**Kick-off: AC servo motor with holding brake and encoder, 180 mm flange**

Machine-tool builders need a feed-axis motor that bolts in place of the size they use today, on horizontal and vertical slides. We plan 3,000 a year.

**Ratings**
- 2.9 kW and 18.6 N m at 1,500 r/min; 54 N m peak; 2,500 r/min top speed.
- Customer's amplifier: 200 V three-phase, 25 A continuous, 65 A peak.
- With its 90 V DC supply off, the brake holds 35 N m.
- The amplifier reads 6,000 lines a turn, an index and three commutation signals, as RS-422 pairs on a 5 V supply of 0.4 A.
- Shaft end: 1,470 N across and 490 N along, with 20,000 h of bearing life at 1,500 r/min.

**Fixed interfaces**
- Flange 180 mm square; pilot 114.3 mm; four M12 bolts on a 200 mm circle.
- Shaft 35 mm, +0.01/0, its tip 79 mm from the flange face, with a 10 x 8 mm key. The coupling covers the last 55 mm.
- Customers' cable plugs fit MS3102A24-10P (power, brake) and MS3102A20-29P (encoder).

**Room and mass**
- At most 450 mm behind the flange face and 155 mm above the shaft's axis, without plugs. Elsewhere it stays inside the flange's square.
- At most 42 kg, hung by one fitter with a hoist.

**Environment**
- Coolant and chips: IP65 with plugs fitted.
- Up to 40 °C, continuous duty, no fan and no cooling water.

**Cost**
- Works cost EUR 700 at most; tooling EUR 150,000 for the whole motor.

**Our means**
We are a mid-sized electric-motor works with machining, grinding, presswork, sheet-metal, winding and painting. Regular suppliers cover castings of all kinds, forgings, extrusions, mouldings, sintered parts, gear cutting, springs, heat treatment, plating and electronics.

---

## What the shaft end asks

Rated power checks: 18.6 N m × 157 rad/s = 2.9 kW. The side load sets the bearings. It acts at the tip, 101 mm ahead of the front bearing's middle, and the bearings stand 282.5 mm apart. The front one carries 1,470 × (1 + 101/282.5) = 2.0 kN and the rear one 0.53 kN.

The front bearing also takes the 490 N of thrust and 200 N from the rear bearing's spring, so its equivalent load is about 2.5 kN. A 6210, rated near 35 kN, lasts (35/2.5)³ = 2,740 million turns, or 30,000 h at 1,500 r/min. A 6208, near 29 kN, comes out between 17,000 and 20,000 h, depending on the thrust factor, and leaves no margin.

The shaft itself is lightly stressed. At the closed end of the output keyway, 1,470 N × 56 mm over a section modulus of 3,570 mm³ gives 23 MPa. Peak torque adds 7 MPa of shear. With a notch factor of 3 on both, that comes to about 80 MPa, against some 200 MPa for C45 in fatigue.

## Six choices that shape the motor

| Question | Taken | Weighed against | What settles it |
|---|---|---|---|
| Body | finned aluminium extrusion | iron casting | The extrusion weighs about 4.6 kg. The same walls in iron add nearly 8 kg and put the motor above 42 kg |
| Brake's place | behind the front flange | at the rear | At the rear, a 25 W coil and lining dust sit beside the encoder, and braking torque passes through the whole body |
| Encoder drive | hollow shaft on the motor's own taper | separate shaft and coupling | A coupling adds some 30 mm, which leaves under 20 of the 450 mm, and its wind-up reaches the disc |
| Slots for 8 poles | 36 | 24 | 72 cogging periods a turn instead of 24, so the stack can stay straight |
| Power outlet | facing rearward from a box | upright on that box | Upright, it reaches 162 mm above the axis; the limit is 155 |
| Front bearing | 6210 | 6208 | Life, as above |

## Torque within the amplifier's current

The stator is 160 mm outside, 102 mm in the bore and 140 mm long. It has 36 coils of 12 turns in four parallel paths, which is 36 turns a phase. I estimate 0.8 T under the magnets and 3.4 mWb a pole. With a winding factor of 0.945, the torque constant is 2.12 × 4 × 36 × 0.945 × 0.0034 = 0.98 N m/A. Rated torque takes 19 A and peak about 56 A. At 2,500 r/min the back-EMF is 148 V between lines, which leaves the amplifier room to push current.

Each path has two 1.0 mm wires, so rated current density is 19/6.3 = 3 A/mm². That is modest, as it must be without a fan.

The rotor carries 32 arc magnets, 4 mm thick, glued on and wrapped in glass tape. The running gap is (102 − 100.8)/2 = 0.6 mm. At top speed each 31 g magnet pulls outward with about 100 N, or 0.1 MPa on its glue.

## Keeping fits tight in a hot aluminium body

Aluminium grows away from steel, and this decides three joints.

- **Stator in frame.** It is shrunk in with 0.25 mm of interference and loses 0.0018 mm/K. The loosest pair stays tight to about 130 °C. At 85 °C it keeps 0.08 mm, which grips with over 1,000 N m against the peak of 54, so no key or screw is needed.
- **Front bearing.** An aluminium seat would open by about 0.06 mm when hot, so the bracket is cast iron.
- **Rear bearing.** The bracket is aluminium, so a pressed-in steel sleeve holds the bearing. The bearing floats in it against a wave spring, because frame and shaft grow differently by about 0.2 mm.

The frame has 13 fins on each side.

## Holding a vertical slide without current

Six springs press an armature against a disc with two linings. Each spring has a rate of 37 N/mm, is compressed 6 mm and gives 224 N. With a friction of 0.35 and a mean radius of 50.5 mm, the brake holds 2 × 0.35 × 1,344 × 0.0505 = 48 N m. It still holds 35 N m at a friction of 0.26.

The coil pulls the armature back 0.3 mm. I estimate 2,000 N of pull against 1,344 N of spring force. Shims under three spacers set the gap. The magnet body is screwed to the front bracket by three M6 screws, reached from the flange face.

## Reading 6,000 lines

On a track of 24 mm radius the lines are 25 µm apart, and top speed gives 6,000 × 2,500/60 = 250 kHz. The photo IC is good for 500 kHz. A glass disc runs 0.1 mm from a slit mask.

The encoder has two bearings of its own. A 0.4 mm steel leaf keeps its housing from turning but lets it follow run-out. The leaf feels little more than bearing friction, whereas a coupling would also drive the disc. A drive pin allows one position on the taper, and slots in the leaf trim the signals to the magnets.

## Where tooling money goes

Tooling is limited, so a die must earn its place. At 280 a motor we need 840,000 stator sheets a year, which pays for a progressive die. The encoder cover, armature and brake disc are one a motor, so they are laser cut.

| Pieces | Material | Process | What it asks of the shape |
|---|---|---|---|
| Frame | aluminium 6063-T6 | extruded, bored, seats ground | one section throughout |
| Front bracket | cast iron | sand cast, turned | 1.2° draft, rounded pockets |
| Rear bracket, power box | aluminium A380 | die cast, machined | thin walls, draft, cored holes |
| Stator sheets | M400-50A, 0.5 mm | stamped; stack ground outside | notches for alignment |
| Rotor sheets | steel DC01, 2.5 mm | stamped | a tab as key |
| Slot insulation | polyester laminate (PET), 0.25 mm | cut, hot formed or laid round | strips and simple folds |
| Shaft | steel C45 | turned, milled, ground; seal track hardened | seats that step down toward both ends |
| Core ring, bearing sleeve, brake hub | steel C45 | turned; hub also broached and hobbed | plain rings |
| Balance plates | aluminium 6061-T6 | turned | plain rings |
| Brake body | mild steel S235 | turned, milled | pockets open to one face |
| Armature, end plate | mild steel S235 | laser cut, ground | flat |
| Brake disc | steel C45 | laser cut | spline cut with the outline |
| Encoder cover | aluminium 5052-H32 | laser cut | flat |
| Encoder housing; encoder shaft | aluminium 6061-T6; stainless 303 | turned | bearing seats on one axis |
| Emitter ring | PBT-GF30 | injection moulded | draft toward one parting face |

Bearings, magnets, linings, receptacles, seals, glass parts and fasteners are bought.

## Keeping coolant out and leads reachable

A 50 x 68 x 8 lip seal runs on the shaft. Each bracket's spigot has an O-ring. The box and receptacles sit on rubber gaskets, and the encoder cover on foam squeezed from 2 to 1.3 mm. Screws whose holes lead inside have sealing washers.

Three phase leads and two brake leads rise through a 32 mm bushed hole into the power box. The earth lead has its own screw on the frame. Slack loops let the power receptacle come 60 mm out for soldering. The encoder's lead plugs into its board and runs up to a receptacle on the rear bracket.

## Assembly and service

1. Wind, varnish and grind the stator; build and balance the rotor.
2. On the bench, slide the brake onto its spline, press on the front bracket with its bearing, and fit circlip and seal.
3. Heat the frame to 180 °C and lower it over the stator. It grows about 0.6 mm, against 0.25 mm of interference.
4. Guide the rotor in from the front, held between centres against the magnets' pull.
5. Fit the rear bracket, then the encoder, its cover, the power box and the eyebolts.

The encoder comes off from the rear alone. Reaching the brake means drawing the rotor, which is the price of its place.

## Check against the brief

| Target | Verdict |
|---|---|
| 18.6 N m rated, 54 peak, within 25 and 65 A | to be tested; estimated 19 and 56 A |
| 2,500 r/min on 200 V | to be tested; back-EMF 148 V |
| Brake holds 35 N m | met by calculation, 48 N m at 0.35 friction; release to be tested |
| Encoder signals and supply | signal rate met, 250 of 500 kHz; index and commutation tracks are on the disc, but the RS-422 drivers are not in the model yet and must be added to the main board; current estimated at 0.25 of 0.4 A, to be tested |
| Shaft loads, 20,000 h | fatigue life met, about 30,000 h at the front bearing; life of its grease to be tested |
| Flange, shaft and plugs | met as drawn: 180 mm square, pilot 114.3 mm, four holes for M12 bolts on 200 mm; shaft 35 mm +0.01/0, tip at 79 mm, key 10 x 8 mm; both MS3102A receptacles as asked |
| 450 mm behind the flange | met, 401 mm over the cover's screws |
| 155 mm above the axis; inside the square | met, 140 mm; body 178 mm across |
| 42 kg, hung by a hoist | estimated at 35 to 38 kg, to be weighed; two M8 eyebolts take the hoist, each good for 80 kg by JIS B 1168 when pulled straight up from a lifting beam; for slings at 45° their eyes must first be shimmed into one plane |
| IP65 | to be tested |
| 40 °C, continuous, no fan | not yet met at continuous top speed, where the bearing sleeve may come loose and the nitrile seals and the encoder's plug overheat; otherwise to be tested, frame estimated at 85 °C |
| EUR 700 and EUR 150,000 | not costed; parts, labour and tools have to be priced before release; laser-cut single plates and the extruded frame serve both |
| 3,000 a year | processes chosen for it |

Weak spots:
- At continuous top speed the frame may pass 100 °C, while the loosest bearing sleeve is tight only to 95 °C. Before release the sleeve needs a tighter fit, and a bore to suit; the nitrile seals, good to about 100 °C, must become fluoro rubber, and the encoder's plug and socket, rated to 85 °C, a kind that stands more. The encoder has still to be tested at that heat.
- A frame at 85 °C burns a hand at a touch. The rating plate must carry a hot-surface sign before the motor is released; where hands can reach the motor, the machine builder has to fit a guard that lets air past the fins. The model does not yet have this sign, nor the sleeve's tighter fit and the bore to suit, the fluoro rubber seals, or the encoder plug and socket for more heat.
- There is no temperature sensor in the winding. Either a thermistor is added to the end turns, or the amplifier's overload trip must be shown to act before the winding overheats.
- Cogging of the straight stack is unmeasured; it has to be calculated, then measured on a first motor.

design.py (build123d, millimetres) builds the pieces and their assembly, and ends with product, the parts list, where each made piece names the folder of its shop programs. Its other words: bodies: what moves as one, the first standing still; joins: how the copies of a body hold; joints: a tree, each at 0 in the pose drawn; after: joints that move first; stops: copies that meet at the end of a range; springs: their two ends; cables: drawn only; order: each copy with the way it comes from, and how far; show: about six seconds of the product at work; stands: false if it is held, hung or bolted down; mounted: what a wall, door or bench holds; in_place: wound, tied or threaded where it sits; yearly: how many are made in a year; spec: the ratings, loads, sizes and flows of such a product; drives: what moves each axis; tools: tool points with their payload; tolerances: datums, sizes and fits that matter, by piece. Part 1 of 3:

FILE: design.py
"""AC servo motor: 180 mm flange, 2.9 kW at 1,500 r/min, with holding brake and optical encoder.

The shaft lies along x, the flange face at x = 0. Round pieces are built about their own z, which points to the shaft's tip.
Angles about the shaft count from +y toward +z.
"""
from math import atan2, cos, degrees, hypot, radians, sin, sqrt, tan

from build123d import *


AXIS_HEIGHT = 90
LEAD_IN = 0.5
SPIGOT_PLAY, PILOT_PLAY = 0.01, 0.12  # off the diameter of the brackets' spigots, and of the brake's pilot
CLEARANCE = {2: 2.4, 3: 3.4, 4: 4.5, 6: 6.6, 8: 9}  # ISO 273, medium
PITCH = {2: 0.4, 3: 0.5, 4: 0.7, 6: 1, 8: 1.25}
TAP_DRILL = {2: 1.6, 3: 2.5, 4: 3.3, 6: 5, 8: 6.8}
GASKET_T, GASKET_GAP = 1, 0.85  # rubber, free and squeezed
FOAM_T, FOAM_GAP, FOAM_STOP_D, FOAM_BORE = 2, 1.3, 7, 150  # the cover's foam, free and squeezed down to its four stop rings
SEALING_WASHERS, SEALING_T = {3: (3.6, 7.5), 6: (6.7, 10)}, 1  # under the screws whose holes lead inside

# Front bracket: a JEM 180 mm servo flange, with a 114.3 h7 pilot and four M12 bolts
FLANGE, FLANGE_T, FLANGE_R = 180, 18, 28
PILOT_D, PILOT_H, RECESS_D, RECESS_Z, RECESS_R = 114.29, 3.2, 100, -1, 1
SEAL_BOSS_D, SEAL_BOSS_Z = 73, 0.5
MOUNT_PCD, MOUNT_D = 200, 13.5
TIE_PCD, TIE_ANGLES, TIE_BORE_D, TIE_BORE_DEPTH = 180, (60, 150, 240, 330), 14, 9
BRAKE_PCD, BRAKE_ANGLES, BRAKE_BORE_D, BRAKE_BORE_DEPTH = 130, (30, 150, 270), 11, 8
SAND_DRAFT = 1.2
SEAL_D, SEAL_W, SEAL_STOP_D = 68, 8, 66  # the spread circlip needs 64.5 to pass
FRONT_BEARING = (50, 90, 20)  # 6210: bore, outside, width; it lasts 30,000 h at the permitted shaft loads
FRONT_BEARING_X, BEARING_STOP_D, BEARING_RELIEF = -12, 83, 2
BEARING_NIP = 0.2  # the outer ring stands out of its seat, so that the retainer clamps it
JOURNAL_X = FRONT_BEARING_X - FRONT_BEARING[2]
FRONT_HUB_X = JOURNAL_X + BEARING_NIP
SPIGOT_D, SPIGOT_L, SPIGOT_BORE = 161, 10, 151
CORD, CORD_GROOVE_D, CORD_GROOVE_W, CORD_AT = 2, 157.9, 2.7, 5  # O-ring 155 x 2, stretched 2% and squeezed 21%
POCKET_D, POCKET_FLOOR, POCKET_R, BOSS_W, BOSS_D = (112, 146), -8, 6, 22, 145
BRAKE_SEAT_X, BRAKE_PILOT_D, BRAKE_PILOT_L = -40, 118, 3
RETAINER_D, RETAINER_T, RETAINER_PCD, RETAINER_TAP = 116, 4, 101, 10
DOWEL_D, DOWEL_L, DOWEL_AT, DOWEL_OUT, DOWEL_HOLE = 8, 14, (-45, 81), 4, 8.2

# Frame
FRAME_L, FRAME_W, ARM_W, BARREL_D = 320, 178, 104, 171
FRAME_END = -FLANGE_T - FRAME_L
FINS = [(0, 3), (7.5, 3), (15.5, 4), (24.5, 2.5), (33.5, 2.5), (42.5, 2.5), (50.75, 2.5)]  # middle, thickness
FIN_ROOTS = [84, 83.5, 82, 79.5, 83, 85]  # the floors between them
GROOVE_AT, GROOVE_W, GROOVE_FLOOR, ROOT_R, TIP_R, NOOK_R = 34, 8, 78, 1.5, 0.6, 3
FRAME_BORE, STACK_STOP_L, TIE_TAP = 157.5, 6, 19  # the hole as extruded is left only as the stack's stop
MOUTH_D, MOUTH_L = 162.8, 2.5  # a lead-in of 20 degrees for the O-rings
SPIGOT_SEAT_L, ROOM_D = 12, 160.5  # between the seats the stator passes freely
EYE_X, EYE_Y, EYE_TURN, EYE_TAP = (-128, -228), (-45, 45), (90, 108), 15
LEAD_X, LEAD_HOLE, EARTH_AT = -109, 32, (-88.5, 9)
LUG_T, LUG_REACH, LUG_H, WASHER_T = 0.8, 7, 8, 0.5
LABEL, LABEL_X = (70, 50, 0.25), -246
TOP = AXIS_HEIGHT + FRAME_W / 2

# Stator
SLOTS = 36
STACK_X, STACK_L = -140, 140
SHEET = 0.5
LAMINATIONS = round(STACK_L / SHEET)
STATOR_D, STATOR_BORE = 160, 102
STATOR_GRIP = 0.25  # a shrink fit in aluminium, H6 and h6: the loosest lasts to 130 C
TOOTH_W, SLOT_MOUTH, SLOT_TOP, SLOT_BOTTOM = 4.7, 2.6, 52.3, 71
STACK_NOTCHES, STACK_NOTCH = 4, (6, 2)  # they align the sheets, and clock the stack in its fixture
LINER_T, LINER_OUT = 0.25, 3  # liners, wedges, separators and phase bands are cut from one class F polyester laminate
WEDGE_LAP, FOLD_R = 4, 0.5  # the legs of wedges and separators lap the liner by this much
SEPARATOR_R, SEPARATOR_OUT, PHASE_BAND_R = 61.75, 5.5, 61.85
COIL_SPAN, COIL_STRAIGHT, COIL_SLANT, COIL_NOSE = 4, 6, 20, 7
LAYERS, COIL_FLARE = ((52.6, 61.45), (62.15, 69.6)), (0, 4.5)  # radii of the two coil sides in a slot, and how far each leans out toward its nose
PHASE_BAND_W = COIL_STRAIGHT + COIL_SLANT - LINER_OUT - 1
PHASE_BELT, JUMPER_R, JUMPER_D = (0, 1, 5), (58.5, 63.5, 68.5), 3.4  # a phase's coils among each nine, and the sleeved rings that join them
NOSE_Z = STACK_L / 2 + COIL_STRAIGHT + COIL_SLANT + COIL_NOSE
JUMPER_Z = NOSE_Z + JUMPER_D / 2 + 0.5
FIRST_SLOT = 180 / SLOTS
HALF_SLOT = radians(180 / SLOTS)
SLOT_CENTRE = (SLOT_BOTTOM + TOOTH_W / 2) / (1 + sin(HALF_SLOT))
SLOT_R = SLOT_BOTTOM - SLOT_CENTRE

# Rotor
POLES, MAGNETS_IN_ROW, MAGNET_T, MAGNET_ARC, BAND_T = 8, 4, 4, 36, 0.4
MAGNET_L = 34.5  # a row is shorter than the shortest stack
ROW_L = MAGNETS_IN_ROW * MAGNET_L
CORE_D, CORE_BORE, CORE_RIB, CORE_HOLE_D, CORE_HOLE_PCD = 92, 50, (6.6, 1), 15.5, 70
TAB_W, TAB_H = 6, 2.5
CORE_SHEET = 2.5  # the flux under the magnets is steady, so thick plates of mild steel serve
CORE_PLATES = round(STACK_L / CORE_SHEET)
BALANCE_D, BALANCE_BORE, BALANCE_T = 99, 49.96, 6  # still 0.04 tight when hot
CORE_END_X = STACK_X - STACK_L - BALANCE_T
CORE_RING_D, CORE_RING_T, CORE_SPARE = 62, 5, 2  # shrunk on against the pressed stack, wherever that ends
ROTOR_GRIP, BEARING_GRIP = 0.04, 0.01

# Shaft: its end is 35 +0.01/0, with a JIS B 1301 key
TIP_X, TIP_D, COLLAR_X, COLLAR_D, COLLAR_R = 79, 35, 19, 49.95, 2
KEY, KEY_X, KEYWAY_DEPTH, CENTRE_D = (10, 8, 56), 51, 5, 4
KEY_GRIP = 0.03  # the keyways are P9
CLIP_D, CLIP_W, CLIP_T = 47, 2.15, 2  # DIN 471 groove
CLIP_SHIM = (50.1, 62, 0.5)  # DIN 988, chosen from 0.1 to 1 so that the circlip just enters
CLIP_X = FRONT_BEARING_X + CLIP_SHIM[2] + CLIP_T
NECK_D, HUB_SEAT_D, SHOULDER_D, SHOULDER_W, WAIST_D, TAIL_D = 56.6, 57, 59.5, 5, 46, 37
HUB_KEY, HUB_KEYWAY_DEPTH = (6, 6, 14), 3.5
REAR_BEARING, WAVE_H = (30, 72, 19), 3  # 6306
REAR_SEAT_Z = 19  # the floor of its sleeve's seat, ahead of the frame's end
SLEEVE_D, SLEEVE_GRIP, SLEEVE_FLOOR, SLEEVE_HOLE = 78, 0.09, 2, 56  # the loosest is tight to 95 C
SLEEVE_BORE = REAR_BEARING[1] + 0.04  # it closes by 0.03 when pressed in
WAVE_X = FRAME_END + REAR_SEAT_Z + SLEEVE_FLOOR
REAR_BEARING_X = WAVE_X + WAVE_H + REAR_BEARING[2]
STUB_D, STUB_X = 20, -326
TAPER, TAPER_D, TAPER_L, TAPER_CENTRE_D, TAPER_TAP = 1 / 3, 13, 18, 5.3, 8.5  # the encoder's seat, with an M4 centre hole
TAIL_X = STUB_X - TAPER_L
DRIVE_PIN, DRIVE_PIN_X, DRIVE_PIN_R = (2, 5), -331, 2.2  # it lets the encoder on in one position only

# Brake
BRAKE_D, BRAKE_BORE, BRAKE_L, BRAKE_GAP, BRAKE_TAP = 148, 59, 30, 0.3, 14
POLE_X = BRAKE_SEAT_X + BRAKE_PILOT_L - BRAKE_L
COIL_D, COIL_DEPTH = (80, 114), 21
GUIDE_PCD, GUIDE_ANGLES, GUIDE_D, GUIDE_BORE, GUIDE_NOTCH, GUIDE_TAP = 132, (90, 210, 330), 10, 6.2, 10.5, 15
SPRINGS, SPRING_D, SPRING_WIRE, SPRING_COILS, SPRING_FREE, SPRING_POCKET = 6, 11, 2, 6, 26, (11.5, 19.7)
SPRING_L = SPRING_POCKET[1] + BRAKE_GAP
LEAD_SLOT_ANGLE, LEAD_SLOT = 105, (6, 10)
ARMATURE_T, END_PLATE_T, END_PLATE_BORE = 7.6, 5.6, 80
DISC_D, DISC_T, LINING_BORE, LINING_T = 118, 3, 84, 3
ARMATURE_X = POLE_X - BRAKE_GAP - ARMATURE_T
END_PLATE_X = ARMATURE_X - DISC_T - 2 * LINING_T
SHIM = (6, 12, 0.5)  # DIN 988, chosen from 0.1 to 1 to set the gap
GUIDE_L = POLE_X - END_PLATE_X - SHIM[2]
HUB_X, HUB_L, HUB_NOSE, MODULE, TEETH, SPLINE_PLAY, HUB_KEYWAY_TO = -91, 15, 2, 2, 37, 0.3, 31.3

# Rear bracket and encoder cover
BRACKET_L, NOTCH_Z, NOTCH_R = 56, -46, 7.2
OUT_DRAFT, IN_DRAFT = 0.75, 1.5
WALL, FLOOR_T, TOP_WALL, NOTCH_WALL, DIE_R = 4.8, 4.5, 5.6, 4, 1
REAR_HUB_D, REAR_HUB_L, REAR_HUB_CORE, STUB_HOLE, RIBS, RIB_T, RIB_H = 87, 44, 79, 22, 6, 3.5, 6.5
SLEEVE_L = REAR_HUB_L - REAR_SEAT_Z
MOUNT_Z, ENCODER_BOSS_D, ENCODER_TAP = -12.4, 10, 8
ENCODER_PCD, ENCODER_ANGLES = 104, (15, 165)  # not opposite, so the encoder fits one way only
COVER_T, COVER_INSET, NOTCH_INSET, COVER_BOSS_D, COVER_TAP = 3, 0.8, 0.3, 14.6, 9
BOSS_CORE = (7.8, 41)  # holes that core the cover's bosses out from the front
TIE_CORE_D = 7.4  # the frame screws' holes as cast, at their narrow end
COVER_X = FRAME_END - BRACKET_L - FOAM_GAP

# Power box and the two MIL-DTL-5015 box receptacles
BOX_X, BOX, BOX_R, BOX_EDGE_R, BOX_ROOT_R = -110, (58, 45, 50.5), 3, 2.2, 2.5
BOX_FOOT, BOX_SCREWS = (85, 63, 3.5, 5), (74, 52)
BOX_WALL, BOX_BACK, BOX_TAP = 2.3, 5.4, 7.5
POWER_Z, SIGNAL_X = 208, -375
POWER = {"flange": 44.5, "holes": 34.9, "shell": 38.1, "front": 17.5, "back": 35, "cut_out": 35.5, "pin": 3.6, "rings": ((0, 1), (9, 6))}  # MS3102A24-10P, 1 1/2-18 UNEF
SIGNAL = {"flange": 38.1, "holes": 29.4, "shell": 31.75, "front": 21, "back": 28.5, "cut_out": 29, "pin": 1.6, "rings": ((4.7, 6), (9.7, 11))}  # MS3102A20-29P, 1 1/4-18 UNEF
RECEPTACLE_T, RECEPTACLE_BACK, CUP_L = 3, 14, 6

# Encoder, its heights counted rearward from the housing's back face
ENCODER_D, HOUSING_T, HOUSING_HUB_D, HOUSING_STOP_D, TRIM_ANGLE = 84, 5, 31, 22, 4
LEAF_T, LEAF_FRAME, LEAF_HOLE, LEAF_LINK, LEAF_EAR, LEAF_TAB = 0.4, 76, 58, 2, (8, 10), 12
LEAF_SCREWS, LEAF_SPACER, PLAIN_WASHER = ((8, -20), (8, 20)), (3, 6, 1.2), (4.3, 9, 0.8)
LEAF_Z = -HOUSING_T - LEAF_SPACER[2] - LEAF_T
ENCODER_X = FRAME_END + MOUNT_Z + LEAF_Z
ENCODER_BEARING, ENCODER_CLIP = (15, 24, 5), (14.3, 1.1, 1)  # 6802; DIN 471 groove and clip
ENCODER_SEAT = ENCODER_BEARING[1] + 0.03  # the outer rings are bonded in, under their preload
PRELOAD_D, PRELOAD_WIRE, PRELOAD_COILS, PRELOAD_FREE, PRELOAD_L = 23.5, 1.6, 2, 16, 10  # it parts the outer rings with 19 N
HOUSING_L = 2 * ENCODER_BEARING[2] + PRELOAD_L
DETECTOR_R, DETECTOR_ARC, DETECTOR_T, DETECTOR_PILOT_H = (16.5, 37), 100, 1.6, 1.5  # its inner arc lies on the housing's pilot
DETECTOR_SCREWS = ((-22.5, -25), (22.5, -25))  # outside the disc, so that the board is set on live signals
SENSOR, MASK = (5, 5, 0.9), (5, 5, 0.5)
OPTICAL_GAP = 0.1  # between the chrome faces of mask and disc: lines 25 um apart keep 80% of their contrast in light of +-2 degrees
GAP_SHIM = (15.1, 17.5, 0.3)  # chosen in steps of 0.02 to set that gap
DISC_Z = DETECTOR_T + SENSOR[2] + MASK[2] + OPTICAL_GAP
ENCODER_SHAFT_L, ENCODER_SHOULDER, ENCODER_FLANGE_D, ENCODER_NOSE = 28, (17.5, 1.3), 21, (16, 16)
CENTRE_BORE, DRIVE_SLOT = (7.5, 5), (2.05, 4)  # the centre screw's counterbore and its floor; the slot for the drive pin
CODE_DISC, TRACK_R = (60, 16.2, 1), 24
RING_D, RING_WALL, RING_H, RING_PCD, RING_BOSS_D, RING_DRAFT, PEG = 80, 2, 13.5, 73, 6.6, 0.75, (1.5, 1.5)
RING_ANGLES = (45, 135, 210, 330)
ARM, EMITTER = (12, 2, 19), (4.7, 5.5, 5.4, 0.4)  # width, thickness, inner radius; can, its height, rim, its height
EMITTER_GAP = 0.5  # its steel can stands clear of the main board's bare pads
STACKER_R, STACKER_ANGLE, STACKER_WAYS, STACKER_PITCH = 34, 293, 9, 1.27
BOARD_T, PIN_D, PIN_HOLE, LEG_PITCH = 1.6, 0.5, 0.65, 2.54
SOCKET, SOCKET_Y, PLUG_GRIP = (20.75, 5, 4.3), 26, 0.04  # JST GH, 14 ways

UP = (Align.CENTER, Align.CENTER, Align.MIN)
DOWN = (Align.CENTER, Align.CENTER, Align.MAX)


def polar(r, angle):
    return r * cos(radians(angle)), r * sin(radians(angle))


def on_circle(pcd, angles):
    return [polar(pcd / 2, angle) for angle in angles]


def spaced(count, first=0):
    return [first + 360 * k / count for k in range(count)]


def corners(a, b):
    return [(-a / 2, -b / 2), (a / 2, -b / 2), (a / 2, b / 2), (-a / 2, b / 2)]


def at_height(points, z):
    return Locations(*[(x, y, z) for x, y in points])


def half_section(outline):
    """The face that a turned piece is revolved from; outline is (diameter, z)."""
    with BuildSketch(Plane.XZ) as section:
        with BuildLine():
            Polyline(*[(d / 2, z) for d, z in outline], close=True)
        make_face()
    return section.sketch


def ring_outline(bore, outside, width, edge=LEAD_IN, nose=None):
    """A chamfered ring; nose is the chamfer of its outside, where that differs."""
    nose = nose or edge
    return [(bore, edge), (bore + 2 * edge, 0), (outside - 2 * nose, 0), (outside, nose),
            (outside, width - nose), (outside - 2 * nose, width), (bore + 2 * edge, width), (bore, width - edge)]


def tapped_hole(size, depth):
    """A blind tapped hole that runs down from z = 0: the thread, two pitches for the tap's lead, the drill's point."""
    bottom = depth + 2 * PITCH[size]
    with BuildPart() as hole:
        revolve(half_section([(0, 0), (size, 0), (size, -depth), (TAP_DRILL[size], -depth), (TAP_DRILL[size], -bottom),
                              (0, -bottom - TAP_DRILL[size] / 2 / tan(radians(70)))]), Axis.Z)
    return hole.part


def drilled_hole(d, depth):
    """A blind hole that runs down from z = 0 and ends in the drill's point."""
    with BuildPart() as hole:
        revolve(half_section([(0, 0), (d, 0), (d, -depth), (0, -depth - d / 2 / tan(radians(59)))]), Axis.Z)
    return hole.part


def drafted(sketch, z0, z1, draft, root=0):
    """A prism from z0 to z1 that leans in by draft on its way (out, if negative); root rounds its edges at z0."""
    with BuildPart() as prism:
        extrude(Plane.XY.offset(z0) * sketch, z1 - z0, taper=draft)
        if root:
            fillet(prism.edges().group_by(Axis.Z)[-1 if z1 < z0 else 0], root)
    return prism.part


def from_behind(points, z):
    return Locations(*[Location((x, y, z), (180, 0, 0)) for x, y in points])


def cord_groove(z):
    """The O-ring's groove in a spigot, from its rear flank forward."""
    d = SPIGOT_D - SPIGOT_PLAY
    return [(d, z - CORD_GROOVE_W / 2), (CORD_GROOVE_D, z - CORD_GROOVE_W / 2), (CORD_GROOVE_D, z + CORD_GROOVE_W / 2), (d, z + CORD_GROOVE_W / 2)]


# ---------------------------------------------------------------- housing

def front_bracket_pockets():
    """The three cast pockets between the hub, the spigot and the brake's bosses."""
    with BuildSketch() as floor:
        Circle(POCKET_D[1] / 2)
        Circle(POCKET_D[0] / 2, mode=Mode.SUBTRACT)
        with PolarLocations(BRAKE_PCD / 2, len(BRAKE_ANGLES), BRAKE_ANGLES[0]):
            Rectangle(POCKET_D[0] / 2, BOSS_W, mode=Mode.SUBTRACT)
        fillet(floor.vertices(), POCKET_R)
    return drafted(floor.sketch, POCKET_FLOOR, BRAKE_SEAT_X - FLANGE_T / 2, -SAND_DRAFT, POCKET_R / 2)


def front_bracket_bore():
    """The stepped bore, from the recess to the brake's pilot."""
    c, seat, seal_floor = LEAD_IN, FRONT_BEARING[1], SEAL_BOSS_Z - SEAL_W
    return [(RECESS_D + 2 * c, PILOT_H), (RECESS_D, PILOT_H - c), (RECESS_D, SEAL_BOSS_Z), (SEAL_D + 2 * c, SEAL_BOSS_Z), (SEAL_D, SEAL_BOSS_Z - c),
            (SEAL_D, seal_floor), (SEAL_STOP_D, seal_floor), (SEAL_STOP_D, FRONT_BEARING_X + BEARING_RELIEF),
            (BEARING_STOP_D, FRONT_BEARING_X + BEARING_RELIEF), (BEARING_STOP_D, FRONT_BEARING_X), (seat, FRONT_BEARING_X),
            (seat, FRONT_HUB_X + c), (seat + 2 * c, FRONT_HUB_X), (BRAKE_PILOT_D, FRONT_HUB_X),
            (BRAKE_PILOT_D, BRAKE_SEAT_X + c), (BRAKE_PILOT_D + 2 * c, BRAKE_SEAT_X)]


def front_bracket_recess():
    """The sunken ring between the pilot's rim and the seal's boss."""
    with BuildSketch() as floor:
        Circle(RECESS_D / 2)
        Circle(SEAL_BOSS_D / 2, mode=Mode.SUBTRACT)
    return drafted(floor.sketch, RECESS_Z, SEAL_BOSS_Z, 0, RECESS_R)


def make_front_bracket():
    c, spigot, spigot_end = LEAD_IN, SPIGOT_D - SPIGOT_PLAY, -FLANGE_T - SPIGOT_L
    with BuildPart() as bracket:
        with BuildSketch():
            RectangleRounded(FLANGE, FLANGE, FLANGE_R)
        extrude(amount=-FLANGE_T, taper=SAND_DRAFT)
        revolve(half_section([(0, BRAKE_SEAT_X), (BOSS_D, BRAKE_SEAT_X), (BOSS_D, spigot_end), (spigot - 2 * c, spigot_end), (spigot, spigot_end + 2 * c),
                              *cord_groove(-FLANGE_T - CORD_AT), (spigot, -FLANGE_T), (PILOT_D, -FLANGE_T),
                              (PILOT_D, PILOT_H - c), (PILOT_D - 2 * c, PILOT_H), (0, PILOT_H)]), Axis.Z)
        revolve(half_section([(0, PILOT_H), *front_bracket_bore(), (0, BRAKE_SEAT_X)]), Axis.Z, mode=Mode.SUBTRACT)
        add(front_bracket_recess(), mode=Mode.SUBTRACT)
        add(front_bracket_pockets(), mode=Mode.SUBTRACT)
        with at_height(on_circle(MOUNT_PCD, spaced(4, 45)), 0):
            Hole(MOUNT_D / 2)
        with at_height(on_circle(TIE_PCD, TIE_ANGLES), 0):
            CounterBoreHole(CLEARANCE[8] / 2, TIE_BORE_D / 2, TIE_BORE_DEPTH)
        with at_height(on_circle(BRAKE_PCD, BRAKE_ANGLES), 0):
            CounterBoreHole(CLEARANCE[6] / 2, BRAKE_BORE_D / 2, BRAKE_BORE_DEPTH)
        with from_behind(on_circle(RETAINER_PCD, spaced(4, 45)), FRONT_HUB_X):
            add(tapped_hole(4, RETAINER_TAP), mode=Mode.SUBTRACT)
        with from_behind([DOWEL_AT], -FLANGE_T):
            add(drilled_hole(DOWEL_HOLE, DOWEL_OUT + 1), mode=Mode.SUBTRACT)
    return bracket.part


def cross_outline():
    """The body's outline: a barrel with four arms, whose nooks leave room for the mounting bolts."""
    with BuildSketch() as outline:
        Circle(BARREL_D / 2)
        Rectangle(FRAME_W, ARM_W)
        Rectangle(ARM_W, FRAME_W)
        fillet(outline.vertices().filter_by(lambda v: abs(hypot(v.X, v.Y) - BARREL_D / 2) < 0.01), NOOK_R)
    return outline.sketch


def frame_profile():
    with BuildSketch() as profile:
        add(cross_outline())
        for (low, low_t), (high, high_t), root in zip(FINS, FINS[1:], FIN_ROOTS):
            a, b = low + low_t / 2, high - high_t / 2
            with Locations(*corners(FRAME_W, a + b)):
                RectangleRounded(FRAME_W - 2 * root, b - a, ROOT_R, mode=Mode.SUBTRACT)
        with Locations(*corners(2 * GROOVE_AT, FRAME_W)):
            RectangleRounded(GROOVE_W, FRAME_W - 2 * GROOVE_FLOOR, ROOT_R, mode=Mode.SUBTRACT)
        fillet(profile.vertices().filter_by(lambda v: max(abs(v.X), abs(v.Y)) > FRAME_W / 2 - 0.01), TIP_R)
        Circle(FRAME_BORE / 2, mode=Mode.SUBTRACT)
    return profile.sketch


def frame_top(points):
    """Places on the frame's top face, in the frame's own coordinates, from the motor's x and y."""
    return Locations(*[Location((y, FRAME_W / 2, x + FLANGE_T), (-90, 0, 0)) for x, y in points])


def box_screws():
    return [(BOX_X + x, y) for x, y in corners(*BOX_SCREWS)]


def frame_bores():
    """The front and the rear bore, each from its mouth to the stack's stop. The stator's seat runs on past the longest stack."""
    stop, end = STACK_X + FLANGE_T, [(MOUTH_D, 0), (SPIGOT_D, MOUTH_L), (SPIGOT_D, SPIGOT_SEAT_L), (ROOM_D, SPIGOT_SEAT_L + 1)]
    return ([*[(d, -depth) for d, depth in end], (ROOM_D, stop + STACK_STOP_L)],
            [*[(d, depth - FRAME_L) for d, depth in end], (ROOM_D, stop - STACK_L - 5), (STATOR_D, stop - STACK_L - 3), (STATOR_D, stop)])


def make_frame():
    with BuildPart() as frame:
        extrude(frame_profile(), -FRAME_L)
        for bore in frame_bores():
            revolve(half_section([(0, bore[0][1]), *bore, (0, bore[-1][1])]), Axis.Z, mode=Mode.SUBTRACT)
        for end, z in ((at_height, 0), (from_behind, -FRAME_L)):
            with end(on_circle(TIE_PCD, TIE_ANGLES), z):
                add(tapped_hole(8, TIE_TAP), mode=Mode.SUBTRACT)
            with end([DOWEL_AT], z):
                add(drilled_hole(DOWEL_D, DOWEL_L - DOWEL_OUT + 1), mode=Mode.SUBTRACT)
        with frame_top(zip(EYE_X, EYE_Y)):
            add(tapped_hole(8, EYE_TAP), mode=Mode.SUBTRACT)
        with frame_top(box_screws()):
            add(tapped_hole(4, BOX_TAP), mode=Mode.SUBTRACT)
        with frame_top([(LEAD_X, 0)]):
            Cylinder(LEAD_HOLE / 2, FRAME_W / 4, align=DOWN, mode=Mode.SUBTRACT)
        with frame_top([EARTH_AT]):
            Cylinder(4 / 2, FRAME_W / 4, align=DOWN, mode=Mode.SUBTRACT)
    return frame.part


def notches(grow=0):
    """The corners that are cut back round the four rear frame screws."""
    x, y = polar(TIE_PCD / 2, TIE_ANGLES[0])
    with BuildSketch() as cut:
        for turn in spaced(4):
            with Locations(Rot(0, 0, turn) * Pos(x - NOTCH_R - grow, y - NOTCH_R - grow)):
                RectangleRounded(ARM_W / 2, ARM_W / 2, NOTCH_R + grow, align=Align.MIN)
    return cut.sketch


def cover_screws():
    """One in each arm, opposite its frame screw; the dowel lies in line with the second."""
    x, y = DOWEL_AT
    return [(y, -x), (x, y), (-y, x), (-x, -y)]


def cover_corners(radius):
    """The corners of the arms round the cover's screws."""
    x, y = cover_screws()[0]
    with BuildSketch() as cut:
        for turn in spaced(4):
            with Locations(Rot(0, 0, turn) * Pos(x - radius, y - radius)):
                RectangleRounded(ARM_W / 4, ARM_W / 4, radius, align=Align.MIN)
    return cut.sketch


def encoder_room():
    """The room in the rear bracket, at its floor."""
    with BuildSketch() as room:
        offset(cross_outline(), -WALL)
        add(notches(NOTCH_WALL), mode=Mode.SUBTRACT)
        add(cover_corners(COVER_BOSS_D / 2), mode=Mode.SUBTRACT)
        with Locations((0, FRAME_W / 2 - TOP_WALL)):
            Rectangle(FRAME_W, TOP_WALL, align=(Align.CENTER, Align.MIN), mode=Mode.SUBTRACT)
        fillet(room.vertices().filter_by(lambda v: max(abs(v.X), abs(v.Y)) > FRAME_W / 2 - TOP_WALL - 0.1), 2 * DIE_R)
    return room.sketch


def cored_holes(stock=0):
    """The die's pins from the front: cores for the frame screws' holes, and the cores of the cover's bosses."""
    lean = tan(radians(IN_DRAFT))
    with BuildPart() as pins:
        with at_height(on_circle(TIE_PCD, TIE_ANGLES), stock):
            Cone(TIE_CORE_D / 2, TIE_CORE_D / 2 + lean * (stock - NOTCH_Z), stock - NOTCH_Z, align=DOWN)
        with at_height(cover_screws(), stock):
            Cone(BOSS_CORE[0] / 2 - lean * BOSS_CORE[1], BOSS_CORE[0] / 2 + lean * stock, BOSS_CORE[1] + stock, align=DOWN)
    return pins.part


def rear_bracket_shell(stock=0):
    """The cast cup with the encoder's two posts; stock is what its rim and the posts carry for machining."""
    mount_h = -MOUNT_Z - FLOOR_T + stock
    lean = mount_h * tan(radians(IN_DRAFT))
    with BuildSketch() as outline:
        add(cross_outline())
        with Locations((0, FRAME_W / 2)):
            Rectangle(ARM_W, 2)
    with BuildPart() as shell:
        add(drafted(outline.sketch, 0, -BRACKET_L - stock, OUT_DRAFT))
        add(drafted(encoder_room(), -FLOOR_T, -BRACKET_L - 1, -IN_DRAFT), mode=Mode.SUBTRACT)
        add(drafted(notches(), NOTCH_Z, -BRACKET_L - 1, -IN_DRAFT), mode=Mode.SUBTRACT)
        with at_height(on_circle(ENCODER_PCD, ENCODER_ANGLES), -FLOOR_T):
            Cone(ENCODER_BOSS_D / 2, ENCODER_BOSS_D / 2 + lean, mount_h, align=DOWN)
    return shell.part


def rear_bracket_ribs():
    with BuildSketch() as ribs:
        with PolarLocations((REAR_HUB_D + SPIGOT_BORE) / 4, RIBS):
            Rectangle((SPIGOT_BORE - REAR_HUB_D) / 2 + RIB_T, RIB_T)
    return drafted(ribs.sketch, 0, RIB_H, 2 * IN_DRAFT)


def coupling_room():
    """The hub is cored from behind, up to the web under the bearing."""
    with BuildSketch() as floor:
        Circle(REAR_HUB_CORE / 2)
    return drafted(floor.sketch, REAR_SEAT_Z - FLOOR_T, -FLOOR_T - 1, -IN_DRAFT, DIE_R)


def make_rear_bracket():
    c, spigot, seat = LEAD_IN, SPIGOT_D - SPIGOT_PLAY, SLEEVE_D
    lean = tan(radians(2 * IN_DRAFT))
    with BuildPart() as bracket:
        add(rear_bracket_shell())
        with Locations((0, FRAME_W / 2, 0)):
            Box(FRAME_W, WALL, 2 * BRACKET_L, align=(Align.CENTER, Align.MIN, Align.CENTER), mode=Mode.SUBTRACT)
        revolve(half_section([(SPIGOT_BORE - 2 * lean * SPIGOT_L, 0), (spigot, 0), *cord_groove(CORD_AT), (spigot, SPIGOT_L - 2 * c),
                              (spigot - 2 * c, SPIGOT_L), (SPIGOT_BORE, SPIGOT_L)]), Axis.Z)
        revolve(half_section([(0, 0), (REAR_HUB_D + lean * REAR_HUB_L, 0), (REAR_HUB_D, REAR_HUB_L), (seat + 2 * c, REAR_HUB_L), (seat, REAR_HUB_L - c),
                              (seat, REAR_SEAT_Z), (0, REAR_SEAT_Z)]), Axis.Z)
        add(rear_bracket_ribs())
        add(coupling_room(), mode=Mode.SUBTRACT)
        with Locations((0, 0, REAR_SEAT_Z)):
            Cylinder(STUB_HOLE / 2, FLOOR_T, align=DOWN, mode=Mode.SUBTRACT)
        add(cored_holes(), mode=Mode.SUBTRACT)
        with Locations(*on_circle(TIE_PCD, TIE_ANGLES)):
            Cylinder(CLEARANCE[8] / 2, -NOTCH_Z, align=DOWN, mode=Mode.SUBTRACT)
        with at_height([DOWEL_AT], 0):
            add(drilled_hole(DOWEL_HOLE, DOWEL_OUT + 1), mode=Mode.SUBTRACT)
        with from_behind(on_circle(ENCODER_PCD, ENCODER_ANGLES), MOUNT_Z):
            add(tapped_hole(4, ENCODER_TAP), mode=Mode.SUBTRACT)
        with from_behind(cover_screws(), -BRACKET_L):
            add(tapped_hole(4, COVER_TAP), mode=Mode.SUBTRACT)
        with Locations(Location((0, FRAME_W / 2, SIGNAL_X - FRAME_END), (-90, 0, 0))):
            Cylinder(SIGNAL["cut_out"] / 2, 2 * TOP_WALL, align=DOWN, mode=Mode.SUBTRACT)
            with GridLocations(SIGNAL["holes"], SIGNAL["holes"], 2, 2):
                Cylinder(3 / 2, 2 * TOP_WALL, align=DOWN, mode=Mode.SUBTRACT)
    return bracket.part


def sleeve_bore():
    """From the mouth to the floor, on which the wave spring stands."""
    c = LEAD_IN
    return [(SLEEVE_BORE + 2 * c, SLEEVE_L), (SLEEVE_BORE, SLEEVE_L - c), (SLEEVE_BORE, SLEEVE_FLOOR), (SLEEVE_HOLE, SLEEVE_FLOOR)]


def make_bearing_sleeve():
    with BuildPart() as sleeve:
        revolve(half_section(ring_outline(SLEEVE_HOLE, SLEEVE_D + SLEEVE_GRIP, SLEEVE_L)), Axis.Z)
        revolve(half_section([(SLEEVE_HOLE, SLEEVE_L), *sleeve_bore()]), Axis.Z, mode=Mode.SUBTRACT)
    return sleeve.part


def cover_outline():
    with BuildSketch() as outline:
        offset(cross_outline(), -COVER_INSET)
        add(notches(NOTCH_INSET), mode=Mode.SUBTRACT)
        fillet(outline.vertices().filter_by(lambda v: hypot(v.X, v.Y) > FRAME_W / 2 + 1), 2 * DIE_R)
        with Locations(*cover_screws()):
            Circle(CLEARANCE[4] / 2, mode=Mode.SUBTRACT)
    return outline.sketch


def make_encoder_cover():
    with BuildPart() as cover:
        extrude(cover_outline(), COVER_T)
    return cover.part


def make_cover_gasket():
    """It is stuck to the cover, and holds the four stop rings in its holes."""
    with BuildPart() as gasket:
        with BuildSketch():
            add(cover_outline())
            Circle(FOAM_BORE / 2, mode=Mode.SUBTRACT)
            with Locations(*cover_screws()):
                Circle(FOAM_STOP_D / 2, mode=Mode.SUBTRACT)
        extrude(amount=FOAM_T)
    return gasket.part


def power_box_casting(stock=0):
    """The box as cast, with stock under its foot; the receptacle's face is still thick and drafted."""
    length, width, height = BOX
    back = BOX_EDGE_R + height * tan(radians(OUT_DRAFT))
    with BuildPart() as box:
        with BuildSketch(Plane.XY.offset(-stock)):
            RectangleRounded(BOX_FOOT[0], BOX_FOOT[1], BOX_FOOT[3])
        extrude(amount=BOX_FOOT[2] + stock, taper=2 * IN_DRAFT)
        with BuildSketch():
            with Locations(((1 - back) / 2, 0)):
                RectangleRounded(length + 1 + back, width, BOX_R)
        extrude(amount=height, taper=OUT_DRAFT)
        fillet(box.faces().sort_by(Axis.Z)[-1].edges(), BOX_EDGE_R)
        fillet(box.faces().filter_by(Axis.Z).sort_by(Axis.Z)[1].inner_wires().edges(), BOX_ROOT_R)
        with BuildSketch(mode=Mode.PRIVATE) as room:
            with Locations((BOX_BACK - length / 2, 0)):
                RectangleRounded(length - BOX_BACK - BOX_WALL, width - 2 * BOX_WALL - 1.5, BOX_R / 2, align=(Align.MIN, Align.CENTER))
        add(drafted(room.sketch, height - BOX_WALL, -1, -IN_DRAFT, DIE_R), mode=Mode.SUBTRACT)
    return box.part


def make_power_box():
    face = Location((-BOX[0] / 2, 0, POWER_Z - TOP - GASKET_GAP), (0, -90, 0))
    with BuildPart() as box:
        add(power_box_casting())
        with Locations((-BOX[0] / 2, 0, BOX_FOOT[2])):
            Box(BOX_BACK, BOX_FOOT[1], BOX[2], align=(Align.MAX, Align.CENTER, Align.MIN), mode=Mode.SUBTRACT)
        with GridLocations(*BOX_SCREWS, 2, 2):
            Hole(CLEARANCE[4] / 2)
        with Locations(face):
            Cylinder(POWER["cut_out"] / 2, 2 * BOX_BACK, align=DOWN, mode=Mode.SUBTRACT)
            with GridLocations(POWER["holes"], POWER["holes"], 2, 2):
                Cylinder(3 / 2, 2 * BOX_BACK, align=DOWN, mode=Mode.SUBTRACT)
    return box.part


def make_box_gasket():
    with BuildPart() as gasket:
        with BuildSketch():
            RectangleRounded(BOX_FOOT[0], BOX_FOOT[1], BOX_FOOT[3])
            with Locations((BOX_WALL, 0)):
                RectangleRounded(BOX[0] - BOX_BACK, BOX[1] - BOX_WALL, BOX_R, mode=Mode.SUBTRACT)
            with GridLocations(*BOX_SCREWS, 2, 2):
                Circle(CLEARANCE[4] / 2, mode=Mode.SUBTRACT)
        extrude(amount=GASKET_T)
    return gasket.part


def make_rating_plate():
    with BuildPart() as plate:
        with BuildSketch():
            RectangleRounded(LABEL[0], LABEL[1], 1)
        extrude(amount=LABEL[2])
    return plate.part


def make_bearing_retainer():
    with BuildPart() as retainer:
        with BuildSketch():
            Circle(RETAINER_D / 2)
            Circle(BEARING_STOP_D / 2, mode=Mode.SUBTRACT)
        extrude(amount=RETAINER_T)
        with at_height(on_circle(RETAINER_PCD, spaced(4, 45)), RETAINER_T):
            CounterSinkHole(CLEARANCE[4] / 2, 2.24 * 4 / 2, counter_sink_angle=90)
    return retainer.part


# ---------------------------------------------------------------- stator

def slot_half_width(radius, inset=0):
    """The teeth have parallel flanks, so a slot widens outward."""
    return radius * tan(HALF_SLOT) - (TOOTH_W / 2 + inset) / cos(HALF_SLOT)


def slot_outline(top, inset=0):
    """A slot along +x, from radius top to its round bottom."""
    r = SLOT_R - inset
    x, y = SLOT_CENTRE - r * sin(HALF_SLOT), r * cos(HALF_SLOT)
    half = slot_half_width(top, inset)
    with BuildSketch() as slot:
        with BuildLine():
            Polyline((x, y), (top, half), (top, -half), (x, -y))
            ThreePointArc((x, -y), (SLOT_CENTRE + r, 0), (x, y))
        make_face()
    return slot.sketch


def slot_punch():
    with BuildSketch() as punch:
        add(slot_outline(SLOT_TOP))
        with Locations((STATOR_BORE / 2, 0)):
            Rectangle(2 * (SLOT_TOP - STATOR_BORE / 2) + 1, SLOT_MOUTH)
    return punch.sketch


def make_stator_lamination(stock=0):
    with BuildPart() as lamination:
        with BuildSketch():
            Circle((STATOR_D + STATOR_GRIP) / 2 + stock)
            Circle(STATOR_BORE / 2, mode=Mode.SUBTRACT)
            with PolarLocations(0, SLOTS, FIRST_SLOT):
                add(slot_punch(), mode=Mode.SUBTRACT)
            with PolarLocations(STATOR_D / 2, STACK_NOTCHES):
                Rectangle(2 * STACK_NOTCH[1], STACK_NOTCH[0], mode=Mode.SUBTRACT)
        extrude(amount=SHEET)
    return lamination.part


def make_slot_liner():
    with BuildPart() as liner:
        with BuildSketch(Plane.XY.offset(-STACK_L / 2 - LINER_OUT)):
            add(slot_outline(SLOT_TOP))
            add(slot_outline(SLOT_TOP - 1, LINER_T), mode=Mode.SUBTRACT)
        extrude(amount=STACK_L + 2 * LINER_OUT)
    return liner.part


def slot_channel(back, way):
    """A folded strip inside the liner: its back lies at that radius, and its legs point outward (way 1) or inward (-1)."""
    with BuildSketch() as channel:
        for k, mode in enumerate((Mode.ADD, Mode.SUBTRACT)):
            floor, tip = back + way * k * LINER_T, back + way * (WEDGE_LAP + k)
            with BuildSketch(mode=mode) as side:
                Polygon(*[(r, sign * way * slot_half_width(r, (k + 1) * LINER_T)) for r, sign in ((floor, -1), (tip, -1), (tip, 1), (floor, 1))], align=None)
                fillet(side.vertices().filter_by(lambda v: abs(v.X - floor) < 0.01), FOLD_R + (1 - k) * LINER_T)
    return channel.sketch


def make_slot_wedge():
    with BuildPart() as wedge:
        extrude(slot_channel(SLOT_TOP, 1), STACK_L / 2 + LINER_OUT, both=True)
    return wedge.part


def make_slot_separator():
    """It parts the two layers where they belong to different phases, and runs on under the phase bands."""
    with BuildPart() as separator:
        extrude(slot_channel(SEPARATOR_R, -1), STACK_L / 2 + SEPARATOR_OUT, both=True)
    return separator.part


def make_phase_band():
    """It lies between the two layers of the end turns, where the phases cross."""
    return make_ring(2 * PHASE_BAND_R, 2 * (PHASE_BAND_R + LINER_T), PHASE_BAND_W)


def coil_side(layer, angle, z, flare=0):
    """The section of twelve turns in one layer of a slot; the inner layer lies between the wedge's legs."""
    (inner, outer), inset = LAYERS[layer], (2 - layer) * LINER_T
    knee = min(outer, SLOT_CENTRE) - FOLD_R
    points = [(inner, slot_half_width(inner, inset) - FOLD_R), *((r, slot_half_width(r, inset)) for r in (inner + FOLD_R, knee)), (outer, slot_half_width(SLOT_TOP, LINER_T))]
    with BuildSketch(Plane.XY.offset(z).rotated((0, 0, angle))) as section:
        Polygon(*[(x + flare, -y) for x, y in points], *[(x + flare, y) for x, y in points[::-1]], align=None)
    return section.sketch.face()


def make_stator_coil():
    """A lap coil: one side near the bore, the other four slots on at the slot's bottom, joined by a nose at each end."""
    straight = STACK_L / 2 + COIL_STRAIGHT
    bend = straight + COIL_SLANT
    inner, outer = LAYERS[0][0] + COIL_FLARE[0], LAYERS[1][1] + COIL_FLARE[1]
    with BuildPart() as coil:
        for layer, (side, flare) in enumerate(zip((-1, 1), COIL_FLARE)):
            slot = side * COIL_SPAN * 180 / SLOTS
            loft([coil_side(layer, 0, -bend, flare), coil_side(layer, slot, -straight), coil_side(layer, slot, straight), coil_side(layer, 0, bend, flare)], ruled=True)
        with BuildSketch(Plane.XZ):
            for end in (1, -1):
                with Locations(((inner + outer) / 2, end * bend)):
                    Ellipse((outer - inner) / 2 + 0.02, COIL_NOSE)
                    with Locations((0, -end * COIL_NOSE)):
                        Rectangle(SLOT_BOTTOM, 2 * COIL_NOSE - 0.2, mode=Mode.SUBTRACT)
        extrude(amount=slot_half_width(LAYERS[0][1], LINER_T), both=True)
    return coil.part


def phase_coils(phase):
    """The numbers of a phase's twelve coils; each phase lies three slots on from the one before."""
    return [k for k in range(SLOTS) if (k - 3 * phase) % 9 in PHASE_BELT]


def slot_phases(side):
    """The phase in each slot's inner layer (side -1) or outer layer (1)."""
    return {(k + side * COIL_SPAN // 2) % SLOTS: phase for phase in range(3) for k in phase_coils(phase)}


def mixed_slots():
    inner, outer = slot_phases(-1), slot_phases(1)
    return [slot for slot in range(SLOTS) if inner[slot] != outer[slot]]


def make_phase_winding(phase):
    coil, angles = make_stator_coil(), [spaced(SLOTS, FIRST_SLOT)[k] for k in phase_coils(phase)]
    with BuildPart() as winding:
        with BuildSketch(Plane.XZ):
            with Locations((JUMPER_R[phase], JUMPER_Z)):
                RegularPolygon(JUMPER_D / 2, 8, major_radius=False, rotation=22.5)
        revolve(axis=Axis.Z)
        with at_height(on_circle(2 * JUMPER_R[phase], angles), JUMPER_Z):
            Cylinder(JUMPER_D / 3, COIL_NOSE - 1, align=DOWN)
        with Locations(*[Rot(0, 0, angle) for angle in angles]):
            add(coil)
    return winding.part


# ---------------------------------------------------------------- rotor

def taper_d(x):
    return TAPER_D - TAPER * (STUB_X - x)


def shaft_outline():
    """From the tip to the encoder's taper."""
    c, journal, tail = LEAD_IN, FRONT_BEARING[0] + BEARING_GRIP, REAR_BEARING[0] + BEARING_GRIP
    hub, core = HUB_SEAT_D + ROTOR_GRIP, CORE_BORE + ROTOR_GRIP
    core_end = CORE_END_X - CORE_RING_T - CORE_SPARE
    return [(TIP_D - 2, TIP_X), (TIP_D, TIP_X - 1), (TIP_D, COLLAR_X), (COLLAR_D - 2, COLLAR_X), (COLLAR_D, COLLAR_X - 2),
            (COLLAR_D, CLIP_X), (CLIP_D, CLIP_X), (CLIP_D, CLIP_X - CLIP_W), (journal, CLIP_X - CLIP_W), (journal, JOURNAL_X),
            (NECK_D, JOURNAL_X), (NECK_D, HUB_X + HUB_L + 2), (hub, HUB_X + HUB_L + 1), (hub, HUB_X),
            (SHOULDER_D, HUB_X), (SHOULDER_D, HUB_X - SHOULDER_W), (WAIST_D, HUB_X - SHOULDER_W), (WAIST_D, STACK_X + BALANCE_T + SHOULDER_W),
            (SHOULDER_D, STACK_X + BALANCE_T + SHOULDER_W), (SHOULDER_D, STACK_X + BALANCE_T), (core, STACK_X + BALANCE_T),
            (core, core_end + 1), (core - 2 * c, core_end),
            (TAIL_D, core_end), (TAIL_D, REAR_BEARING_X), (tail, REAR_BEARING_X), (tail, WAVE_X + WAVE_H), (tail - 2 * c, WAVE_X + WAVE_H - 1),
            (STUB_D, WAVE_X + WAVE_H - 1), (STUB_D, STUB_X + c), (STUB_D - 2 * c, STUB_X), (TAPER_D, STUB_X), (taper_d(TAIL_X), TAIL_X)]


def keyways():
    """Each keyway: its floor's radius, its width, and where its two round ends reach to."""
    hub_middle = HUB_X + HUB_L / 2
    return [(TIP_D / 2 - KEYWAY_DEPTH, KEY[0] - KEY_GRIP, KEY_X - KEY[2] / 2, TIP_X + KEY[0]),
            (HUB_SEAT_D / 2 - HUB_KEYWAY_DEPTH, HUB_KEY[0] - KEY_GRIP, hub_middle - HUB_KEY[2] / 2, hub_middle + HUB_KEY[2] / 2),
            (CORE_BORE / 2 - TAB_H - 0.3, TAB_W, STACK_X - STACK_L - 3 * BALANCE_T, STACK_X + BALANCE_T - 1)]


def make_shaft():
    cone = tan(radians(30))
    with BuildPart() as shaft:
        revolve(half_section([(0, TIP_X - CENTRE_D / 2 / cone), (CENTRE_D, TIP_X), *shaft_outline(),
                              (TAPER_CENTRE_D, TAIL_X), (0, TAIL_X + TAPER_CENTRE_D / 2 / cone)]), Axis.Z)
        fillet(shaft.edges().filter_by(GeomType.CIRCLE).filter_by_position(Axis.Z, COLLAR_X - 0.1, COLLAR_X + 0.1).sort_by(SortBy.RADIUS)[0], COLLAR_R)
        for floor, width, start, end in keyways():
            with BuildSketch(Plane.XZ.offset(-floor)):
                with Locations((0, (start + end) / 2)):
                    SlotOverall(end - start, width, rotation=90)
            extrude(amount=-2 * KEYWAY_DEPTH, mode=Mode.SUBTRACT)
        with from_behind([(0, 0)], TAIL_X):
            add(tapped_hole(4, TAPER_TAP), mode=Mode.SUBTRACT)
        with Locations(Location((0, TAPER_D / 2, DRIVE_PIN_X), (-90, 0, 0))):
            add(drilled_hole(DRIVE_PIN[0], TAPER_D / 2 - DRIVE_PIN_R + LEAD_IN), mode=Mode.SUBTRACT)
    return shaft.part


def make_rotor_lamination():
    with BuildPart() as lamination:
        with BuildSketch():
            Circle(CORE_D / 2)
            with PolarLocations(CORE_D / 2, POLES):
                RectangleRounded(2 * CORE_RIB[1], CORE_RIB[0], 0.3)  # ribs that space the magnets
            Circle(CORE_BORE / 2, mode=Mode.SUBTRACT)
            with Locations((0, CORE_BORE / 2)):
                RectangleRounded(TAB_W - 0.05, 2 * TAB_H, 0.5)
            with PolarLocations(CORE_HOLE_PCD / 2, POLES, 180 / POLES):
                Circle(CORE_HOLE_D / 2, mode=Mode.SUBTRACT)
        extrude(amount=CORE_SHEET)
    return lamination.part


def make_magnet():
    with BuildPart() as magnet:
        revolve(half_section(ring_outline(CORE_D, CORE_D + 2 * MAGNET_T, MAGNET_L, 0.3)), Axis.Z, MAGNET_ARC)
    return magnet.part


def make_ring(bore, outside, width):
    with BuildPart() as ring:
        with BuildSketch():
            Circle(outside / 2)
            Circle(bore / 2, mode=Mode.SUBTRACT)
        extrude(amount=width)
    return ring.part


def make_retaining_band():
    return make_ring(CORE_D + 2 * MAGNET_T, CORE_D + 2 * (MAGNET_T + BAND_T), ROW_L)


def make_balance_plate():
    with BuildPart() as plate:
        revolve(half_section(ring_outline(BALANCE_BORE, BALANCE_D, BALANCE_T)), Axis.Z)
    return plate.part


def make_core_ring():
    with BuildPart() as ring:
        revolve(half_section(ring_outline(BALANCE_BORE, CORE_RING_D, CORE_RING_T)), Axis.Z)
    return ring.part

# ---------------------------------------------------------------- brake

def make_brake_body():
    c, pilot, seat = LEAD_IN, BRAKE_PILOT_D - PILOT_PLAY, BRAKE_L - BRAKE_PILOT_L
    with BuildPart() as body:
        revolve(half_section([(BRAKE_BORE, c), (BRAKE_BORE + 2 * c, 0), (COIL_D[0], 0), (COIL_D[0], COIL_DEPTH), (COIL_D[1], COIL_DEPTH), (COIL_D[1], 0),
                              (BRAKE_D - 2 * c, 0), (BRAKE_D, c), (BRAKE_D, seat - c), (BRAKE_D - 2 * c, seat), (pilot, seat), (pilot, BRAKE_L - c),
                              (pilot - 2 * c, BRAKE_L), (BRAKE_BORE + 2 * c, BRAKE_L), (BRAKE_BORE, BRAKE_L - c)]), Axis.Z)
        with PolarLocations(GUIDE_PCD / 2, SPRINGS):
            Cylinder(SPRING_POCKET[0] / 2, SPRING_POCKET[1], align=UP, mode=Mode.SUBTRACT)
        with from_behind(on_circle(GUIDE_PCD, GUIDE_ANGLES), 0):
            add(tapped_hole(6, GUIDE_TAP), mode=Mode.SUBTRACT)
        with at_height(on_circle(BRAKE_PCD, BRAKE_ANGLES), seat):
            add(tapped_hole(6, BRAKE_TAP), mode=Mode.SUBTRACT)
        with PolarLocations(GUIDE_PCD / 2, 1, LEAD_SLOT_ANGLE):
            Box(BRAKE_L, *LEAD_SLOT, align=UP, mode=Mode.SUBTRACT)
    return body.part


def make_brake_coil():
    return make_ring(COIL_D[0] + 0.2, COIL_D[1] - 0.2, COIL_DEPTH - 1)


def make_brake_spring():
    return make_ring(SPRING_D - 2 * SPRING_WIRE, SPRING_D, SPRING_L)


def make_brake_spacer():
    with BuildPart() as spacer:
        revolve(half_section(ring_outline(GUIDE_BORE, GUIDE_D, GUIDE_L, 0.3)), Axis.Z)
    return spacer.part


def make_armature():
    with BuildPart() as armature:
        with BuildSketch():
            Circle(BRAKE_D / 2)
            Circle(BRAKE_BORE / 2, mode=Mode.SUBTRACT)
            with PolarLocations(GUIDE_PCD / 2 + GUIDE_D, len(GUIDE_ANGLES), GUIDE_ANGLES[0]):
                SlotCenterToCenter(2 * GUIDE_D, GUIDE_NOTCH, mode=Mode.SUBTRACT)
        extrude(amount=ARMATURE_T)
    return armature.part


def make_brake_end_plate():
    with BuildPart() as plate:
        with BuildSketch():
            Circle(BRAKE_D / 2)
            Circle(END_PLATE_BORE / 2, mode=Mode.SUBTRACT)
            with Locations(*on_circle(GUIDE_PCD, GUIDE_ANGLES)):
                Circle(CLEARANCE[6] / 2, mode=Mode.SUBTRACT)
        extrude(amount=END_PLATE_T)
    return plate.part


def spline(root, tip, play=0):
    """Involute teeth of 20 degrees between two radii, each thicker by play; a tooth lies on +x."""
    pitch_r = MODULE * TEETH / 2
    base_r = pitch_r * cos(radians(20))

    def half_tooth(r):
        roll = sqrt(max(r / base_r, 1) ** 2 - 1)
        return 90 / TEETH + degrees(play / 2 / pitch_r + tan(radians(20)) - radians(20) - roll + atan2(roll, 1))

    radii = (root, (root + tip) / 2, tip)
    with BuildSketch() as teeth:
        with BuildLine():
            for a in spaced(TEETH):
                ThreePointArc(*[polar(r, a - half_tooth(r)) for r in radii])
                ThreePointArc(polar(tip, a - half_tooth(tip)), polar(tip, a), polar(tip, a + half_tooth(tip)))
                ThreePointArc(*[polar(r, a + half_tooth(r)) for r in radii[::-1]])
                ThreePointArc(polar(root, a + half_tooth(root)), polar(root, a + 180 / TEETH), polar(root, a + 360 / TEETH - half_tooth(root)))
        make_face()
    return teeth.sketch


def make_brake_disc():
    with BuildPart() as disc:
        with BuildSketch():
            Circle(DISC_D / 2)
            add(spline(MODULE * (TEETH / 2 - 0.8), MODULE * (TEETH / 2 + 1.15), SPLINE_PLAY), mode=Mode.SUBTRACT)
        extrude(amount=DISC_T)
    return disc.part


def make_brake_lining():
    return make_ring(LINING_BORE, DISC_D, LINING_T)


def make_brake_hub():
    with BuildPart() as hub:
        revolve(half_section(ring_outline(HUB_SEAT_D, MODULE * (TEETH + 2), HUB_L, nose=HUB_NOSE)), Axis.Z)
        extrude(spline(MODULE * (TEETH / 2 - 1.25), MODULE * (TEETH / 2 + 1.15)), HUB_L, mode=Mode.INTERSECT)
        Box(HUB_KEYWAY_TO, HUB_KEY[0], HUB_L, align=(Align.MIN, Align.CENTER, Align.MIN), mode=Mode.SUBTRACT)
    return hub.part


# ---------------------------------------------------------------- encoder: its pieces' z points rearward

def make_encoder_housing():
    c, seat, pilot, hub = 0.3, ENCODER_SEAT, 2 * DETECTOR_R[0], HOUSING_HUB_D
    with BuildPart() as housing:
        revolve(half_section([(HOUSING_STOP_D, DETECTOR_PILOT_H), (pilot - 2 * c, DETECTOR_PILOT_H), (pilot, DETECTOR_PILOT_H - c), (pilot, 0),
                              (ENCODER_D - 2 * c, 0), (ENCODER_D, -c), (ENCODER_D, c - HOUSING_T), (ENCODER_D - 2 * c, -HOUSING_T),
                              (hub, -HOUSING_T), (hub, c - HOUSING_L), (hub - 2 * c, -HOUSING_L),
                              (seat + 2 * c, -HOUSING_L), (seat, c - HOUSING_L), (seat, 0), (HOUSING_STOP_D, 0)]), Axis.Z)
        with Locations(*on_circle(RING_PCD, RING_ANGLES), *LEAF_SCREWS):
            Hole(3 / 2)
        with Locations(*DETECTOR_SCREWS):
            Hole(2 / 2)
        with Locations(*on_circle(RING_D - RING_WALL, spaced(2))):
            Hole(TAP_DRILL[2] / 2)
    return housing.part


def trim_slots(width):
    """Slots that let the encoder be turned into line with the magnets."""
    with BuildSketch() as slots:
        for angle in ENCODER_ANGLES:
            with BuildLine(mode=Mode.PRIVATE) as middle:
                CenterArc((0, 0), ENCODER_PCD / 2, angle - TRIM_ANGLE, 2 * TRIM_ANGLE)
            SlotArc(middle.edge(), width)
    return slots.sketch


def make_encoder_leaf():
    """It keeps the encoder's housing from turning. Two links join its frame to the housing and two, square to them, to the bracket,
    so that the housing follows the shaft's run-out and growth."""
    posts = on_circle(ENCODER_PCD, ENCODER_ANGLES)
    with BuildPart() as leaf:
        with BuildSketch() as outline:
            RectangleRounded(LEAF_FRAME, LEAF_FRAME, LEAF_TAB / 2)
            with Locations((0, (LEAF_TAB - LEAF_FRAME) / 2)):
                RectangleRounded(2 * posts[0][0] + LEAF_TAB / 2, LEAF_TAB, 1)
            Circle(LEAF_HOLE / 2, mode=Mode.SUBTRACT)
            with Locations(*LEAF_SCREWS):
                Circle(LEAF_EAR[0] / 2)
                Rectangle(LEAF_FRAME / 2, LEAF_LINK, align=(Align.MAX, Align.CENTER))
                Circle(CLEARANCE[3] / 2, mode=Mode.SUBTRACT)
            with Locations(*posts):
                Rectangle(LEAF_LINK, posts[0][1] + LEAF_FRAME / 2 - LEAF_TAB / 2, align=(Align.CENTER, Align.MAX))
            add(trim_slots(LEAF_EAR[1]))
            add(trim_slots(CLEARANCE[4]), mode=Mode.SUBTRACT)
        extrude(amount=LEAF_T)
    return leaf.part


def encoder_shaft_outline():
    c, journal, (groove_d, groove_w, clip_t) = 0.3, ENCODER_BEARING[0] + BEARING_GRIP / 2, ENCODER_CLIP
    flank, (nose_d, nose_z) = -HOUSING_L - clip_t, ENCODER_NOSE
    return [(journal - 2 * c, -ENCODER_SHAFT_L), (journal, c - ENCODER_SHAFT_L), (journal, flank), (groove_d, flank), (groove_d, flank + groove_w),
            (journal, flank + groove_w), (journal, GAP_SHIM[2]), (ENCODER_SHOULDER[0], GAP_SHIM[2]), ENCODER_SHOULDER, (ENCODER_FLANGE_D, ENCODER_SHOULDER[1]),
            (ENCODER_FLANGE_D, DISC_Z), (nose_d, DISC_Z), (nose_d, nose_z - c), (nose_d - 2 * c, nose_z)]


def encoder_shaft_cone():
    """The socket for the motor shaft's taper, from its mouth to 1 past the taper's tip."""
    return [(taper_d(ENCODER_X - z), z) for z in (-ENCODER_SHAFT_L, ENCODER_X - TAIL_X + 1)]
